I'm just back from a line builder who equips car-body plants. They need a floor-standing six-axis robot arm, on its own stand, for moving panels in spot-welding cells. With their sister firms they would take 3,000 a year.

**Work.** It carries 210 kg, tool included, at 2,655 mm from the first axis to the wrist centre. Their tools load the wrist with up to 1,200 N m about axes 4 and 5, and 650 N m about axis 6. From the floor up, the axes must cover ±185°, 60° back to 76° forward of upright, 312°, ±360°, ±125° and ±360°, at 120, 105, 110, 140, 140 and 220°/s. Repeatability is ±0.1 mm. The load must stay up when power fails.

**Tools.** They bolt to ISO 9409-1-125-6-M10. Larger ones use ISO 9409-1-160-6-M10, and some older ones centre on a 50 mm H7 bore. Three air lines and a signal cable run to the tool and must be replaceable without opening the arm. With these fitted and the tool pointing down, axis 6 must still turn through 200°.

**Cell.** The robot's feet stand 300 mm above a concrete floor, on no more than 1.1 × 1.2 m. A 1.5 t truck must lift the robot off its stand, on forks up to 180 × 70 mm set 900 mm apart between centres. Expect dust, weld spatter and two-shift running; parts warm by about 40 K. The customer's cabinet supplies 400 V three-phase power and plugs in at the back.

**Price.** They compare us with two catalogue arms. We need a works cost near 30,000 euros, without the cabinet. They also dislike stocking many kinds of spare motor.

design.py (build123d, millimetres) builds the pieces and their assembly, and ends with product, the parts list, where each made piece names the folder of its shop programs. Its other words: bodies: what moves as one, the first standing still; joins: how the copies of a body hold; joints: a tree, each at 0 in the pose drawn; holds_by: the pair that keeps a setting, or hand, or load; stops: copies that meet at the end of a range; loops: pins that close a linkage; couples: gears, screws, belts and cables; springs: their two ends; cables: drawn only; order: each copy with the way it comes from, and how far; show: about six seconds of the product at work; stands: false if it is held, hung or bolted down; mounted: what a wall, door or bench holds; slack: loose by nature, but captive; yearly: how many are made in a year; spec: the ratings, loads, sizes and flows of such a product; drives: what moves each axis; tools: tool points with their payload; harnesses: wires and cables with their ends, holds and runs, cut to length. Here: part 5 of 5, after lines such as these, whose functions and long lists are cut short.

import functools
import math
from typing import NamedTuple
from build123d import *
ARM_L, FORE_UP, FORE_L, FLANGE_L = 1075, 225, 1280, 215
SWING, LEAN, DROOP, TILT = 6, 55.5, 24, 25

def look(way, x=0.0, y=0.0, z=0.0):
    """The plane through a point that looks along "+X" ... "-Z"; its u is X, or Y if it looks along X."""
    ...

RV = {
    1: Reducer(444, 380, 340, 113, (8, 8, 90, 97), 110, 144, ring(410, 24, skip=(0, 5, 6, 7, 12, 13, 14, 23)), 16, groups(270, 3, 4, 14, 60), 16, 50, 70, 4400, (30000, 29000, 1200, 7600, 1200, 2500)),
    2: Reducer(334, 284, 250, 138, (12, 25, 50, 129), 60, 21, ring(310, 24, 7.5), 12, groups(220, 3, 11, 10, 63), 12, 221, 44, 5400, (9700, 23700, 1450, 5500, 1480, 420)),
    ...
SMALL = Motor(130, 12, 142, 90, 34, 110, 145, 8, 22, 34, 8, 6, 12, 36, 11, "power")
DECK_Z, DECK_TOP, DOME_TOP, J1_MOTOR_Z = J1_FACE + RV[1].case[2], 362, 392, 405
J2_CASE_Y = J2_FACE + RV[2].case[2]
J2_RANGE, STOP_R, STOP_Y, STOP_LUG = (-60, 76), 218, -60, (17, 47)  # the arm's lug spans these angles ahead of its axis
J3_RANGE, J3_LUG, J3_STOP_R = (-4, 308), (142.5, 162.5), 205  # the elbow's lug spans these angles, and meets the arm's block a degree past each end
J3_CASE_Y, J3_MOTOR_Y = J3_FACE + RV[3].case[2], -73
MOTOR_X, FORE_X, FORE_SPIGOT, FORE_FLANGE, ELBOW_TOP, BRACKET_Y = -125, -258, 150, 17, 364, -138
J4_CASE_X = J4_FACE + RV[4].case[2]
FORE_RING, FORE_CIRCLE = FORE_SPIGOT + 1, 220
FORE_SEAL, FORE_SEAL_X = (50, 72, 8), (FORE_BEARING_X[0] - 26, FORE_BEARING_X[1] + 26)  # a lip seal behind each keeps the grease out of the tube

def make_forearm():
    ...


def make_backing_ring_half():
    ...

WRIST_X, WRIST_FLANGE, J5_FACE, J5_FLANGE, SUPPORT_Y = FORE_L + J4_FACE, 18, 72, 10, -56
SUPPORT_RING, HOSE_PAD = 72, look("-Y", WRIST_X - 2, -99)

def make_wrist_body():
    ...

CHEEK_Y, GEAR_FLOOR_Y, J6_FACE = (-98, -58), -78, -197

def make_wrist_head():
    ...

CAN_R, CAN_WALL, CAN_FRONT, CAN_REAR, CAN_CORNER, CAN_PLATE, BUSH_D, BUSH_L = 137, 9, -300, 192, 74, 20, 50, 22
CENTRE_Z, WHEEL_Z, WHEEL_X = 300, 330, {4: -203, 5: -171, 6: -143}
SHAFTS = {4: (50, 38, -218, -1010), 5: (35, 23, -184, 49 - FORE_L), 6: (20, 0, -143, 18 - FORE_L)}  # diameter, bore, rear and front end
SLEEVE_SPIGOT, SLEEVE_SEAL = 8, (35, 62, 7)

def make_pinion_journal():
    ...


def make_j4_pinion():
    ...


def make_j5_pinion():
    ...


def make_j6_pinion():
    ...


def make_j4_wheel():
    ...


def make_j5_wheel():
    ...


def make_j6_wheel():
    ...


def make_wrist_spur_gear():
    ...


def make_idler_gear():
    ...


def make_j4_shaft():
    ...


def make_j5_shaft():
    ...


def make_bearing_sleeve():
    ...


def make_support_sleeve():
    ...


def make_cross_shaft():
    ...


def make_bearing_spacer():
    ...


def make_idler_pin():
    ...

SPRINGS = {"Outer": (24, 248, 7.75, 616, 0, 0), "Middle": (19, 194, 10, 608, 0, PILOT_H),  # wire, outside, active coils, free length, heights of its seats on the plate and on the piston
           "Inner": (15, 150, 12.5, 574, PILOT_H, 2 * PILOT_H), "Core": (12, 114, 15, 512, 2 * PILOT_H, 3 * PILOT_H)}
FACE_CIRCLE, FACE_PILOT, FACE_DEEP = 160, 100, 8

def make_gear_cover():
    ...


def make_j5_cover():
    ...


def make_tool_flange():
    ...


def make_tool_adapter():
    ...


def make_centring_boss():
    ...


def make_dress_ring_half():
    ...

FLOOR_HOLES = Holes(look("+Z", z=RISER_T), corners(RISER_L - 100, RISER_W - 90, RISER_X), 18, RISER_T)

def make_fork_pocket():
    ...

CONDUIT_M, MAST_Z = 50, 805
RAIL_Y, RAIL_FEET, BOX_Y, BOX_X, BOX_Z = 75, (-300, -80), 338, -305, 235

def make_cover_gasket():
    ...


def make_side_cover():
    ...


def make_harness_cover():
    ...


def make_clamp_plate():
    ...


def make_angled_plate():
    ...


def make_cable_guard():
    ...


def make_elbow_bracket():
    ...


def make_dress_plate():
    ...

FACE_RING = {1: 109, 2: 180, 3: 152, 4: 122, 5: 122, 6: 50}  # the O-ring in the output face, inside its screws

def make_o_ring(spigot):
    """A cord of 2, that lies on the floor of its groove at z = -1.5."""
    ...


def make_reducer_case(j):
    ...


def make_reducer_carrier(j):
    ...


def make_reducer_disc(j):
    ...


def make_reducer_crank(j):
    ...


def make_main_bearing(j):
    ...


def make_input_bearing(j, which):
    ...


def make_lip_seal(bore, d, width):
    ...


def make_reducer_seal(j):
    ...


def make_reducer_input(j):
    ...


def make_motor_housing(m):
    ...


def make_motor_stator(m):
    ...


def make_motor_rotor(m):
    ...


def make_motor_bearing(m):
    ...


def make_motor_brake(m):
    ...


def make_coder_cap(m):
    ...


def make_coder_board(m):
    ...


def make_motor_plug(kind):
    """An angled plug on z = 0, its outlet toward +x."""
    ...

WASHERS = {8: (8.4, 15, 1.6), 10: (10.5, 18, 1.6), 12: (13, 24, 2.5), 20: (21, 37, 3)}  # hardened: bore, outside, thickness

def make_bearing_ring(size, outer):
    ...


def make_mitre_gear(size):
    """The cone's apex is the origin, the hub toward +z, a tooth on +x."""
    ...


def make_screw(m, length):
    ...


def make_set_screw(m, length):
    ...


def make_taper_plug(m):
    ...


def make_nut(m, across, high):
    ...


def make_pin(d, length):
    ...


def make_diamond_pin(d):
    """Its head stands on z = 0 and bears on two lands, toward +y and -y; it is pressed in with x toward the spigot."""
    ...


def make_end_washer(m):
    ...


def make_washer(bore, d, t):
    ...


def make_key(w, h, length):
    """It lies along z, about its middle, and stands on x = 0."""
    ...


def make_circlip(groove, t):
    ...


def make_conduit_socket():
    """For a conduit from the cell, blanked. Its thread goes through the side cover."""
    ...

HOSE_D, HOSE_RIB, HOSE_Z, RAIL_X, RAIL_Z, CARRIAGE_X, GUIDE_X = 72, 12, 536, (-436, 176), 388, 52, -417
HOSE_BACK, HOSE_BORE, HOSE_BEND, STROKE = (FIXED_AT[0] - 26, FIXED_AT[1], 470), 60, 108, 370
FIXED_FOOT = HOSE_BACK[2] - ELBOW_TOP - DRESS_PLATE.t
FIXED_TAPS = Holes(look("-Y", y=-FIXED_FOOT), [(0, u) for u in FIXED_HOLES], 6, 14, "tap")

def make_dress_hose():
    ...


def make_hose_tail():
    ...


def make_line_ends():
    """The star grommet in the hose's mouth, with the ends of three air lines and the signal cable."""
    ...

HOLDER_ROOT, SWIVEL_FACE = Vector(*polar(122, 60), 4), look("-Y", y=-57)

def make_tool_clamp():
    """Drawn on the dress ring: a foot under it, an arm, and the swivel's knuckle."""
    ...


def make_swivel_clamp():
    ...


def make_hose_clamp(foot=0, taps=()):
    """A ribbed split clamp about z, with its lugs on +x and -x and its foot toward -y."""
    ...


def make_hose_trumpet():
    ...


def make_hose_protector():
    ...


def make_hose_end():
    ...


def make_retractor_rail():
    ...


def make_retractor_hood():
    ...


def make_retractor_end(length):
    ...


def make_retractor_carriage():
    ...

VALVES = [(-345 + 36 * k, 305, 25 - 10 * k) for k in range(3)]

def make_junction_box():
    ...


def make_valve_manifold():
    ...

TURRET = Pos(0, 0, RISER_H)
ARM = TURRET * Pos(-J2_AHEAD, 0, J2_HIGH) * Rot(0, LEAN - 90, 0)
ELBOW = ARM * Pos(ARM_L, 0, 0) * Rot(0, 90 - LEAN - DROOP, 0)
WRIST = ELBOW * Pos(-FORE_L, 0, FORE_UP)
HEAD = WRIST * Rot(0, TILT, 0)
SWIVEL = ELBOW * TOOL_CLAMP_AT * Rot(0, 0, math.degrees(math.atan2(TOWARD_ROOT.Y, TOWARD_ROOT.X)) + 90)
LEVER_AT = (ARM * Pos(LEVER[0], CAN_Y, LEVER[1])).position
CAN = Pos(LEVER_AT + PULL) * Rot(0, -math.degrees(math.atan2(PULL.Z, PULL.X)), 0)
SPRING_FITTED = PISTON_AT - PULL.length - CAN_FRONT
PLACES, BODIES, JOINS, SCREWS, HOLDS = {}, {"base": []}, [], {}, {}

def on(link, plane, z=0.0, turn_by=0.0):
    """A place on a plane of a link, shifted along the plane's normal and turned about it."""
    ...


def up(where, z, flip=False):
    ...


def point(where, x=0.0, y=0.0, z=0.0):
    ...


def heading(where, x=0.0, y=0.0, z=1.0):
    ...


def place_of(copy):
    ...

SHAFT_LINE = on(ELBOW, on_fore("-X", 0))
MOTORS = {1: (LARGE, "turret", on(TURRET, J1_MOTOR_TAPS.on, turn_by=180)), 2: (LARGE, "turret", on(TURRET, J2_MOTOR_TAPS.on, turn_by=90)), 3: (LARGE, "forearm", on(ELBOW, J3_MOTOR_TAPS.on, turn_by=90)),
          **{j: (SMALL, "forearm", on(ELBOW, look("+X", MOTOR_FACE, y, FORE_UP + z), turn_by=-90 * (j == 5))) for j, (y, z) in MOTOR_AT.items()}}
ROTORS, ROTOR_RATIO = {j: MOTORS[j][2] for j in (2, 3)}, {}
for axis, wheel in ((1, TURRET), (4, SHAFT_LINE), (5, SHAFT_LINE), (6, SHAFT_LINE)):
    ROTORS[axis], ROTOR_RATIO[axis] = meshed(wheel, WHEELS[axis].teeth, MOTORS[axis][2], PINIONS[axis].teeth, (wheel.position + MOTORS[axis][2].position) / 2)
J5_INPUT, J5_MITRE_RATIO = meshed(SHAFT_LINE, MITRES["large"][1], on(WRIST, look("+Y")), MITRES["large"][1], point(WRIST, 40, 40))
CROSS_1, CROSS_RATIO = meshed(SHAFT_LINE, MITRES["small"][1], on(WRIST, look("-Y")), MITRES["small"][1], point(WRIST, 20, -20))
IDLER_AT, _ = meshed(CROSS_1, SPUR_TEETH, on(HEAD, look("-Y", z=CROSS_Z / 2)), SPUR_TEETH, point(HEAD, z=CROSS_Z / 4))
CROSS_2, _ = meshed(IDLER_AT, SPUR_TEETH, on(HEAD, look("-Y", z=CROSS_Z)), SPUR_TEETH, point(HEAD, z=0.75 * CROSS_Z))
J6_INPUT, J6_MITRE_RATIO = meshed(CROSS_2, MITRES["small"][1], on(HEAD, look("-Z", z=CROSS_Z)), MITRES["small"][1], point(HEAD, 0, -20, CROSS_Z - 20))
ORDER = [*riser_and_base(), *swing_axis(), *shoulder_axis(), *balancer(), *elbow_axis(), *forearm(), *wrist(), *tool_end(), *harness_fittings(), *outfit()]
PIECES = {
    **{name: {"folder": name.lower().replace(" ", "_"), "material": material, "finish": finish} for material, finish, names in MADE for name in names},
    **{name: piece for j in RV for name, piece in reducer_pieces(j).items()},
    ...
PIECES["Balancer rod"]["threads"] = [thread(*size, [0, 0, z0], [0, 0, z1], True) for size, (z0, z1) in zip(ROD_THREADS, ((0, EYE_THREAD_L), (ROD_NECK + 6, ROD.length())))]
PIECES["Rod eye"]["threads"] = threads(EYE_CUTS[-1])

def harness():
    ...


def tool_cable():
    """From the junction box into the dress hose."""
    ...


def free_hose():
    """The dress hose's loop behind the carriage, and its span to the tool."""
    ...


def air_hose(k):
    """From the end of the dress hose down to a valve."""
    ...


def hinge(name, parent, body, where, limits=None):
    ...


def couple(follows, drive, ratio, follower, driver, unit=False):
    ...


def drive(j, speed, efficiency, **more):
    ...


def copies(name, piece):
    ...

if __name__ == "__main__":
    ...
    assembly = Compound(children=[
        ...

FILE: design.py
        place_of("Lip seal 35x62x7-1") * make_lip_seal(*SLEEVE_SEAL),  # Lip seal 35x62x7-1
        *copies("Lip seal 50x72x8", make_lip_seal(*FORE_SEAL)),  # Lip seal 50x72x8
        place_of("J4 shaft-1") * make_j4_shaft(),  # J4 shaft-1
        place_of("Key 14x6x40-1") * make_key(14, 6, 40),  # Key 14x6x40-1
        place_of("J4 input gear-1") * make_reducer_input(4),  # J4 input gear-1
        *copies("Set screw M6x8", make_set_screw(6, 8)),  # Set screw M6x8
        place_of("Bearing sleeve-1") * make_bearing_sleeve(),  # Bearing sleeve-1
        *copies("Bearing 6007 inner", make_bearing_ring("6007", False)),  # Bearing 6007 inner
        *copies("Bearing 6007 outer", make_bearing_ring("6007", True)),  # Bearing 6007 outer
        place_of("Forearm-1") * make_forearm(),  # Forearm-1
        *copies("Backing ring half", make_backing_ring_half()),  # Backing ring half
        *copies("Taper plug M8", make_taper_plug(8)),  # Taper plug M8
        *copies("Bearing 6010 inner", make_bearing_ring("6010", False)),  # Bearing 6010 inner
        *copies("Bearing 6010 outer", make_bearing_ring("6010", True)),  # Bearing 6010 outer
        place_of("J4 reducer case-1") * make_reducer_case(4),  # J4 reducer case-1
        place_of("J4 reducer carrier-1") * make_reducer_carrier(4),  # J4 reducer carrier-1
        place_of("J4 reducer seal-1") * make_reducer_seal(4),  # J4 reducer seal-1
        place_of("J4 O-ring-1") * make_o_ring(RV[4].spigot),  # J4 O-ring-1
        place_of("J4 face O-ring-1") * make_o_ring(FACE_RING[4]),  # J4 face O-ring-1
        *copies("J4 main bearing", make_main_bearing(4)),  # J4 main bearing
        *copies("J4 cycloid disc", make_reducer_disc(4)),  # J4 cycloid disc
        *copies("J4 crank", make_reducer_crank(4)),  # J4 crank
        place_of("J5 shaft-1") * make_j5_shaft(),  # J5 shaft-1
        *copies("Key 10x6x20", make_key(10, 6, 20)),  # Key 10x6x20
        *copies("Large mitre gear", make_mitre_gear("large")),  # Large mitre gear
        *copies("Set screw M6x10", make_set_screw(6, 10)),  # Set screw M6x10
        place_of("Key 14x6x28-1") * make_key(14, 6, 28),  # Key 14x6x28-1
        place_of("J4 wheel-1") * make_j4_wheel(),  # J4 wheel-1
        place_of("Key 10x6x18-1") * make_key(10, 6, 18),  # Key 10x6x18-1
        place_of("J5 wheel-1") * make_j5_wheel(),  # J5 wheel-1
        place_of("Key 6x6x25-1") * make_key(6, 6, 25),  # Key 6x6x25-1
        place_of("J6 wheel-1") * make_j6_wheel(),  # J6 wheel-1
        place_of("Forearm O-ring-1") * make_o_ring(FORE_RING),  # Forearm O-ring-1
        place_of("J3 input gear-1") * make_reducer_input(3),  # J3 input gear-1
        *copies("Small motor rotor", make_motor_rotor(SMALL)),  # Small motor rotor
        *copies("Small motor housing", make_motor_housing(SMALL)),  # Small motor housing
        *copies("Small motor stator", make_motor_stator(SMALL)),  # Small motor stator
        *copies("Small motor brake", make_motor_brake(SMALL)),  # Small motor brake
        *copies("Small coder cap", make_coder_cap(SMALL)),  # Small coder cap
        *copies("Small coder board", make_coder_board(SMALL)),  # Small coder board
        *copies("Small motor O-ring", make_o_ring(SMALL.pilot)),  # Small motor O-ring
        *copies("Small motor bearing", make_motor_bearing(SMALL)),  # Small motor bearing
        *copies("Key 6x6x22", make_key(6, 6, 22)),  # Key 6x6x22
        place_of("J6 pinion-1") * make_j6_pinion(),  # J6 pinion-1
        place_of("End washer M6-1") * make_end_washer(6),  # End washer M6-1
        *copies("Pinion journal", make_pinion_journal()),  # Pinion journal
        *copies("Bearing 6002 inner", make_bearing_ring("6002", False)),  # Bearing 6002 inner
        *copies("Bearing 6002 outer", make_bearing_ring("6002", True)),  # Bearing 6002 outer
        place_of("J5 pinion-1") * make_j5_pinion(),  # J5 pinion-1
        place_of("J4 pinion-1") * make_j4_pinion(),  # J4 pinion-1
        *copies("Cross shaft", make_cross_shaft()),  # Cross shaft
        place_of("Support sleeve-1") * make_support_sleeve(),  # Support sleeve-1
        *copies("Key 6x6x14", make_key(6, 6, 14)),  # Key 6x6x14
        *copies("Wrist spur gear", make_wrist_spur_gear()),  # Wrist spur gear
        *copies("Circlip 20", make_circlip(19, 1.2)),  # Circlip 20
        *copies("Bearing 6304 inner", make_bearing_ring("6304", False)),  # Bearing 6304 inner
        *copies("Bearing 6304 outer", make_bearing_ring("6304", True)),  # Bearing 6304 outer
        place_of("Bearing spacer-1") * make_bearing_spacer(),  # Bearing spacer-1
        place_of("Idler gear-1") * make_idler_gear(),  # Idler gear-1
        place_of("Bearing NUP202 inner-1") * make_bearing_ring("NUP202", False),  # Bearing NUP202 inner-1
        place_of("Bearing NUP202 outer-1") * make_bearing_ring("NUP202", True),  # Bearing NUP202 outer-1
        place_of("Gear cover-1") * make_gear_cover(),  # Gear cover-1
        place_of("Idler pin-1") * make_idler_pin(),  # Idler pin-1
        place_of("Circlip 15-1") * make_circlip(14.3, 1),  # Circlip 15-1
        place_of("J5 reducer case-1") * make_reducer_case(5),  # J5 reducer case-1
        place_of("J5 reducer carrier-1") * make_reducer_carrier(5),  # J5 reducer carrier-1
        place_of("J5 reducer seal-1") * make_reducer_seal(5),  # J5 reducer seal-1
        place_of("J5 O-ring-1") * make_o_ring(RV[5].spigot),  # J5 O-ring-1
        place_of("J5 face O-ring-1") * make_o_ring(FACE_RING[5]),  # J5 face O-ring-1
        place_of("J5 input bearing-1") * make_input_bearing(5, "input"),  # J5 input bearing-1
        place_of("J5 thrust bearing-1") * make_input_bearing(5, "thrust"),  # J5 thrust bearing-1
        *copies("J5 main bearing", make_main_bearing(5)),  # J5 main bearing
        *copies("J5 cycloid disc", make_reducer_disc(5)),  # J5 cycloid disc
        *copies("J5 crank", make_reducer_crank(5)),  # J5 crank
        place_of("J5 input gear-1") * make_reducer_input(5),  # J5 input gear-1
        place_of("J6 reducer case-1") * make_reducer_case(6),  # J6 reducer case-1
        place_of("J6 reducer carrier-1") * make_reducer_carrier(6),  # J6 reducer carrier-1
        place_of("J6 reducer seal-1") * make_reducer_seal(6),  # J6 reducer seal-1
        place_of("J6 O-ring-1") * make_o_ring(RV[6].spigot),  # J6 O-ring-1
        place_of("J6 face O-ring-1") * make_o_ring(FACE_RING[6]),  # J6 face O-ring-1
        place_of("J6 input bearing-1") * make_input_bearing(6, "input"),  # J6 input bearing-1
        place_of("J6 thrust bearing-1") * make_input_bearing(6, "thrust"),  # J6 thrust bearing-1
        *copies("J6 main bearing", make_main_bearing(6)),  # J6 main bearing
        *copies("J6 cycloid disc", make_reducer_disc(6)),  # J6 cycloid disc
        *copies("J6 crank", make_reducer_crank(6)),  # J6 crank
        place_of("J6 input gear-1") * make_reducer_input(6),  # J6 input gear-1
        place_of("Wrist head-1") * make_wrist_head(),  # Wrist head-1
        place_of("Lip seal 80x95x6-1") * make_lip_seal(80, 95, 6),  # Lip seal 80x95x6-1
        place_of("Bearing 6816 inner-1") * make_bearing_ring("6816", False),  # Bearing 6816 inner-1
        place_of("Bearing 6816 outer-1") * make_bearing_ring("6816", True),  # Bearing 6816 outer-1
        place_of("Wrist body-1") * make_wrist_body(),  # Wrist body-1
        place_of("Sleeve O-ring-1") * make_o_ring(SUPPORT_RING),  # Sleeve O-ring-1
        place_of("J5 cover-1") * make_j5_cover(),  # J5 cover-1
        *copies("End washer M5", make_end_washer(5)),  # End washer M5
        *copies("Dowel 6x20", make_pin(6, 20)),  # Dowel 6x20
        place_of("Cover gasket-1") * make_cover_gasket(),  # Cover gasket-1
        place_of("Tool flange-1") * make_tool_flange(),  # Tool flange-1
        place_of("Diamond pin 10-1") * make_diamond_pin(10),  # Diamond pin 10-1
        *copies("Dress ring half", make_dress_ring_half()),  # Dress ring half
        place_of("Tool adapter-1") * make_tool_adapter(),  # Tool adapter-1
        place_of("Centring boss-1") * make_centring_boss(),  # Centring boss-1
        *copies("Coder plug", make_motor_plug("coder")),  # Coder plug
        *copies("Main plug", make_motor_plug("main")),  # Main plug
        *copies("Power plug", make_motor_plug("power")),  # Power plug
        place_of("Cable guard-1") * make_cable_guard(),  # Cable guard-1
        place_of("Clamp plate-1") * make_clamp_plate(),  # Clamp plate-1
        place_of("Angled plate-1") * make_angled_plate(),  # Angled plate-1
        place_of("Harness cover-1") * make_harness_cover(),  # Harness cover-1
        place_of("Elbow bracket-1") * make_elbow_bracket(),  # Elbow bracket-1
        place_of("Side cover-1") * make_side_cover(),  # Side cover-1
        place_of("Conduit socket-1") * make_conduit_socket(),  # Conduit socket-1
        place_of("Lock nut M50-1") * make_nut(CONDUIT_M, 60, 5),  # Lock nut M50-1
        *copies("Fork pocket", make_fork_pocket()),  # Fork pocket
        place_of("Dress plate-1") * make_dress_plate(),  # Dress plate-1
        place_of("Junction box-1") * make_junction_box(),  # Junction box-1
        place_of("Valve manifold-1") * make_valve_manifold(),  # Valve manifold-1
        place_of("Retractor rail-1") * make_retractor_rail(),  # Retractor rail-1
        place_of("Retractor hood-1") * make_retractor_hood(),  # Retractor hood-1
        place_of("Retractor carriage-1") * make_retractor_carriage(),  # Retractor carriage-1
        place_of("Retractor front-1") * make_retractor_end(8),  # Retractor front-1
        place_of("Retractor rear-1") * make_retractor_end(32),  # Retractor rear-1
        place_of("Dress hose-1") * make_dress_hose(),  # Dress hose-1
        place_of("Hose tail-1") * make_hose_tail(),  # Hose tail-1
        place_of("Line ends-1") * make_line_ends(),  # Line ends-1
        place_of("Guide clamp-1") * make_hose_clamp(HOSE_Z - RAIL_Z - 74),  # Guide clamp-1
        *copies("Hose trumpet", make_hose_trumpet()),  # Hose trumpet
        place_of("Carriage clamp-1") * make_hose_clamp(HOSE_Z - RAIL_Z - 86),  # Carriage clamp-1
        place_of("Fixed clamp-1") * make_hose_clamp(FIXED_FOOT, [FIXED_TAPS]),  # Fixed clamp-1
        place_of("Hose end-1") * make_hose_end(),  # Hose end-1
        place_of("Tool clamp-1") * make_tool_clamp(),  # Tool clamp-1
        place_of("Swivel clamp-1") * make_swivel_clamp(),  # Swivel clamp-1
        *copies("Hose protector", make_hose_protector()),  # Hose protector
        *copies("Washer M8", make_washer(*WASHERS[8])),  # Washer M8
        *copies("Washer M10", make_washer(*WASHERS[10])),  # Washer M10
        *copies("Washer M12", make_washer(*WASHERS[12])),  # Washer M12
        *copies("Washer M20", make_washer(*WASHERS[20])),  # Washer M20
        *copies("Screw M4x10", make_screw(4, 10)),  # Screw M4x10
        *copies("Screw M5x8", make_screw(5, 8)),  # Screw M5x8
        *copies("Screw M5x25", make_screw(5, 25)),  # Screw M5x25
        *copies("Screw M6x8", make_screw(6, 8)),  # Screw M6x8
        *copies("Screw M6x10", make_screw(6, 10)),  # Screw M6x10
        *copies("Screw M6x12", make_screw(6, 12)),  # Screw M6x12
        *copies("Screw M6x16", make_screw(6, 16)),  # Screw M6x16

        *copies("Screw M6x20", make_screw(6, 20)),  # Screw M6x20
        *copies("Screw M6x35", make_screw(6, 35)),  # Screw M6x35
        *copies("Screw M6x100", make_screw(6, 100)),  # Screw M6x100
        *copies("Screw M8x16", make_screw(8, 16)),  # Screw M8x16
        *copies("Screw M8x20", make_screw(8, 20)),  # Screw M8x20
        *copies("Screw M8x30", make_screw(8, 30)),  # Screw M8x30
        *copies("Screw M8x35", make_screw(8, 35)),  # Screw M8x35
        *copies("Screw M8x50", make_screw(8, 50)),  # Screw M8x50
        place_of("Screw M8x65-1") * make_screw(8, 65),  # Screw M8x65-1
        *copies("Screw M10x20", make_screw(10, 20)),  # Screw M10x20
        *copies("Screw M10x25", make_screw(10, 25)),  # Screw M10x25
        *copies("Screw M10x40", make_screw(10, 40)),  # Screw M10x40
        *copies("Screw M12x30", make_screw(12, 30)),  # Screw M12x30
        *copies("Screw M12x35", make_screw(12, 35)),  # Screw M12x35
        *copies("Screw M12x45", make_screw(12, 45)),  # Screw M12x45
        *copies("Screw M12x60", make_screw(12, 60)),  # Screw M12x60
        *copies("Screw M16x45", make_screw(16, 45)),  # Screw M16x45
        *copies("Screw M16x80", make_screw(16, 80)),  # Screw M16x80
        *copies("Screw M16x100", make_screw(16, 100)),  # Screw M16x100
        *copies("Screw M20x70", make_screw(20, 70)),  # Screw M20x70
    ])

product = {
    "name": "Six-axis industrial robot, 210 kg",
    "yearly": 3000,
    "pieces": PIECES,
    "bodies": BODIES,
    "joins": JOINS,
    "joints": [
        hinge("J1", "base", "turret", up(TURRET, DECK_Z), [-185 - SWING, 185 - SWING]),
        hinge("J2", "turret", "lower arm", on(ARM, look("-Y", y=J2_CASE_Y)), [end + LEAN for end in J2_RANGE]),
        hinge("J3", "lower arm", "forearm", on(ELBOW, look("+Y", y=J3_CASE_Y)), list(J3_RANGE)),  # all 312 degrees; the controller allows the part of them that is free at each angle of J2
        hinge("J4", "forearm", "wrist", up(SHAFT_LINE, -J4_CASE_X), [-360, 360]),
        hinge("J5", "wrist", "head", on(WRIST, look("+Y")), [-125 + 90 - TILT, 125 + 90 - TILT]),
        hinge("J6", "head", "flange", up(HEAD, J6_FACE, True), [-360, 360]),
        hinge("balancer swing", "turret", "can", on(CAN, look("+Y")), [-2, 40]),
        {"name": "balancer stroke", "type": "slide", "on": "can", "moves": "rod", "at": point(CAN, CAN_FRONT), "axis": heading(CAN, -1, 0, 0), "range": [-118, 82]},
        {"name": "retractor", "type": "slide", "on": "forearm", "moves": "carriage", "at": point(ELBOW, CARRIAGE_X, RAIL_Y, RAIL_Z + 19), "axis": heading(ELBOW, -1, 0, 0), "range": [0, STROKE], "holds_by": ["Retractor carriage-1", "Retractor rail-1"]},
        hinge("hose swivel", "flange", "swivel", on(SWIVEL, SWIVEL_FACE, 8)) | {"slack": True},
        hinge("J1 centre", "turret", "J1 centre", up(TURRET, WHEEL_Z)),
        *[hinge(f"J{j} rotor", body, f"J{j} rotor", where) for j, (_, body, where) in MOTORS.items()],
        *[hinge(f"J{j} shaft", "forearm", f"J{j} shaft", up(SHAFT_LINE, -FORE_X)) for j in SHAFTS],
        *[hinge(name, parent, name, up(where, z)) for name, parent, where, z in (("J5 input", "head", J5_INPUT, J5_FACE), ("upper cross shaft", "head", CROSS_1, 57), ("idler", "head", IDLER_AT, 88), ("lower cross shaft", "head", CROSS_2, 57), ("J6 input", "head", J6_INPUT, 50))],
    ],
    "stops": [{"joint": "retractor", "at": end, "between": ["Retractor carriage-1", "Retractor rail-1"]} for end in (0, STROKE)],
    "loops": [{"between": ["rod", "lower arm"], "at": list(LEVER_AT), "axis": [0, 1, 0]}],
    "couples": [
        couple("J1 centre", "J1", -RV[1].ratio, "J1 input gear-1", "J1 crank-1", True),
        couple("J2 rotor", "J2", -RV[2].ratio, "J2 input gear-1", "J2 crank-1", True),
        couple("J3 rotor", "J3", -RV[3].ratio, "J3 input gear-1", "J3 crank-1", True),
        couple("J4 shaft", "J4", RV[4].ratio, "J4 input gear-1", "J4 crank-1", True),
        couple("J5 input", "J5", -RV[5].ratio - 1, "J5 input gear-1", "J5 crank-1", True),
        couple("J6 input", "J6", RV[6].ratio, "J6 input gear-1", "J6 crank-1", True),
        couple("J5 shaft", "J5 input", J5_MITRE_RATIO * RV[5].ratio / (RV[5].ratio + 1), "Large mitre gear-1", "Large mitre gear-2"),  # 1:1 on the wrist body; J5 input is counted on the head
        couple("lower cross shaft", "J6 input", J6_MITRE_RATIO, "Small mitre gear-3", "Small mitre gear-4"),
        couple("idler", "lower cross shaft", -1, "Idler gear-1", "Wrist spur gear-2"),
        couple("upper cross shaft", "idler", -1, "Wrist spur gear-1", "Idler gear-1"),
        couple("J6 shaft", "upper cross shaft", CROSS_RATIO, "Small mitre gear-1", "Small mitre gear-2"),
        *[couple(f"J{j} rotor", "J1 centre" if j == 1 else f"J{j} shaft", ratio, f"J{j} pinion-1", f"J{j} wheel-1") for j, ratio in ROTOR_RATIO.items()],
    ],
    "springs": [{"copy": f"{which} spring-1", "from": ["can", point(CAN, CAN_FRONT + front)], "to": ["rod", point(CAN, CAN_FRONT + SPRING_FITTED - rear)]} for which, (*_, front, rear) in SPRINGS.items()],
    # J2: of 10,500 N m at full reach the balancer takes 6,300. At worst 5,280 are left to hold: through 221:1 at 0.8, just under the motor's 30 N m
    "drives": [drive(1, 120, 0.8), drive(2, 105, 0.8), drive(3, 110, 0.8), drive(4, 140, 0.78), drive(5, 140, 0.76, **{"with": "J4"}), drive(6, 220, 0.7, **{"with": "J5"})],
    "tools": [{"on": "Tool flange-1", "at": point(HEAD, z=-FLANGE_L), "payload_kg": 210}],
    "cables": free_hose(),
    "harnesses": [harness(), tool_cable(), *map(air_hose, range(len(VALVES)))],
    "order": ORDER,
    "show": [
        {"move": {"J2": 55, "J3": 80, "J5": -25, "hose swivel": -25}, "seconds": 1.1},
        {"move": {"J1": 60, "J2": 95, "J3": 100, "J5": -5, "J6": -50, "retractor": 250}, "seconds": 0.9},
        {"move": {"J1": 25, "J2": 50, "J3": 85, "J4": 60, "J5": 65, "J6": -80, "hose swivel": 0, "retractor": 300}, "seconds": 0.9},
        {"move": {"J1": -10, "J4": -60, "J6": -20, "retractor": 170}, "seconds": 1.3},
        {"move": {"J1": -40, "J4": 0, "J5": 0, "J6": 60, "hose swivel": 70, "retractor": 90}, "seconds": 0.8},
        {"move": {"J1": -60, "J2": 85, "J3": 95, "J5": -10, "J6": 130, "hose swivel": 95, "retractor": 240}, "seconds": 0.7},
        {"move": {"J1": -35, "J2": 55, "J3": 75, "J6": 55, "hose swivel": 65, "retractor": 20}, "seconds": 0.6},
        {"move": {"J1": 0, "J2": 0, "J3": 0, "J5": 0, "J6": 0, "hose swivel": 0, "retractor": 0}, "seconds": 1.1},
    ],
    "stands": False,
    "mounted": ["Floor plate-1", *[f"Floor anchor-{k + 1}" for k in range(len(FLOOR_HOLES.at))]],  # loaded at full reach it would tip without its anchors
    "spec": {"grams": 1090_000 + 600_000 + 55_000,  # the bare robot, and estimates for its riser and for fork pockets, dress pack and adapter
             "mates": [["Tool flange-1", "PCD 125"], ["Tool adapter-1", f"PCD {FACE_CIRCLE}"]], "loads": [{"on": "Tool adapter-1", "newtons": 2060, "way": [0, 0, -1]}]},
}
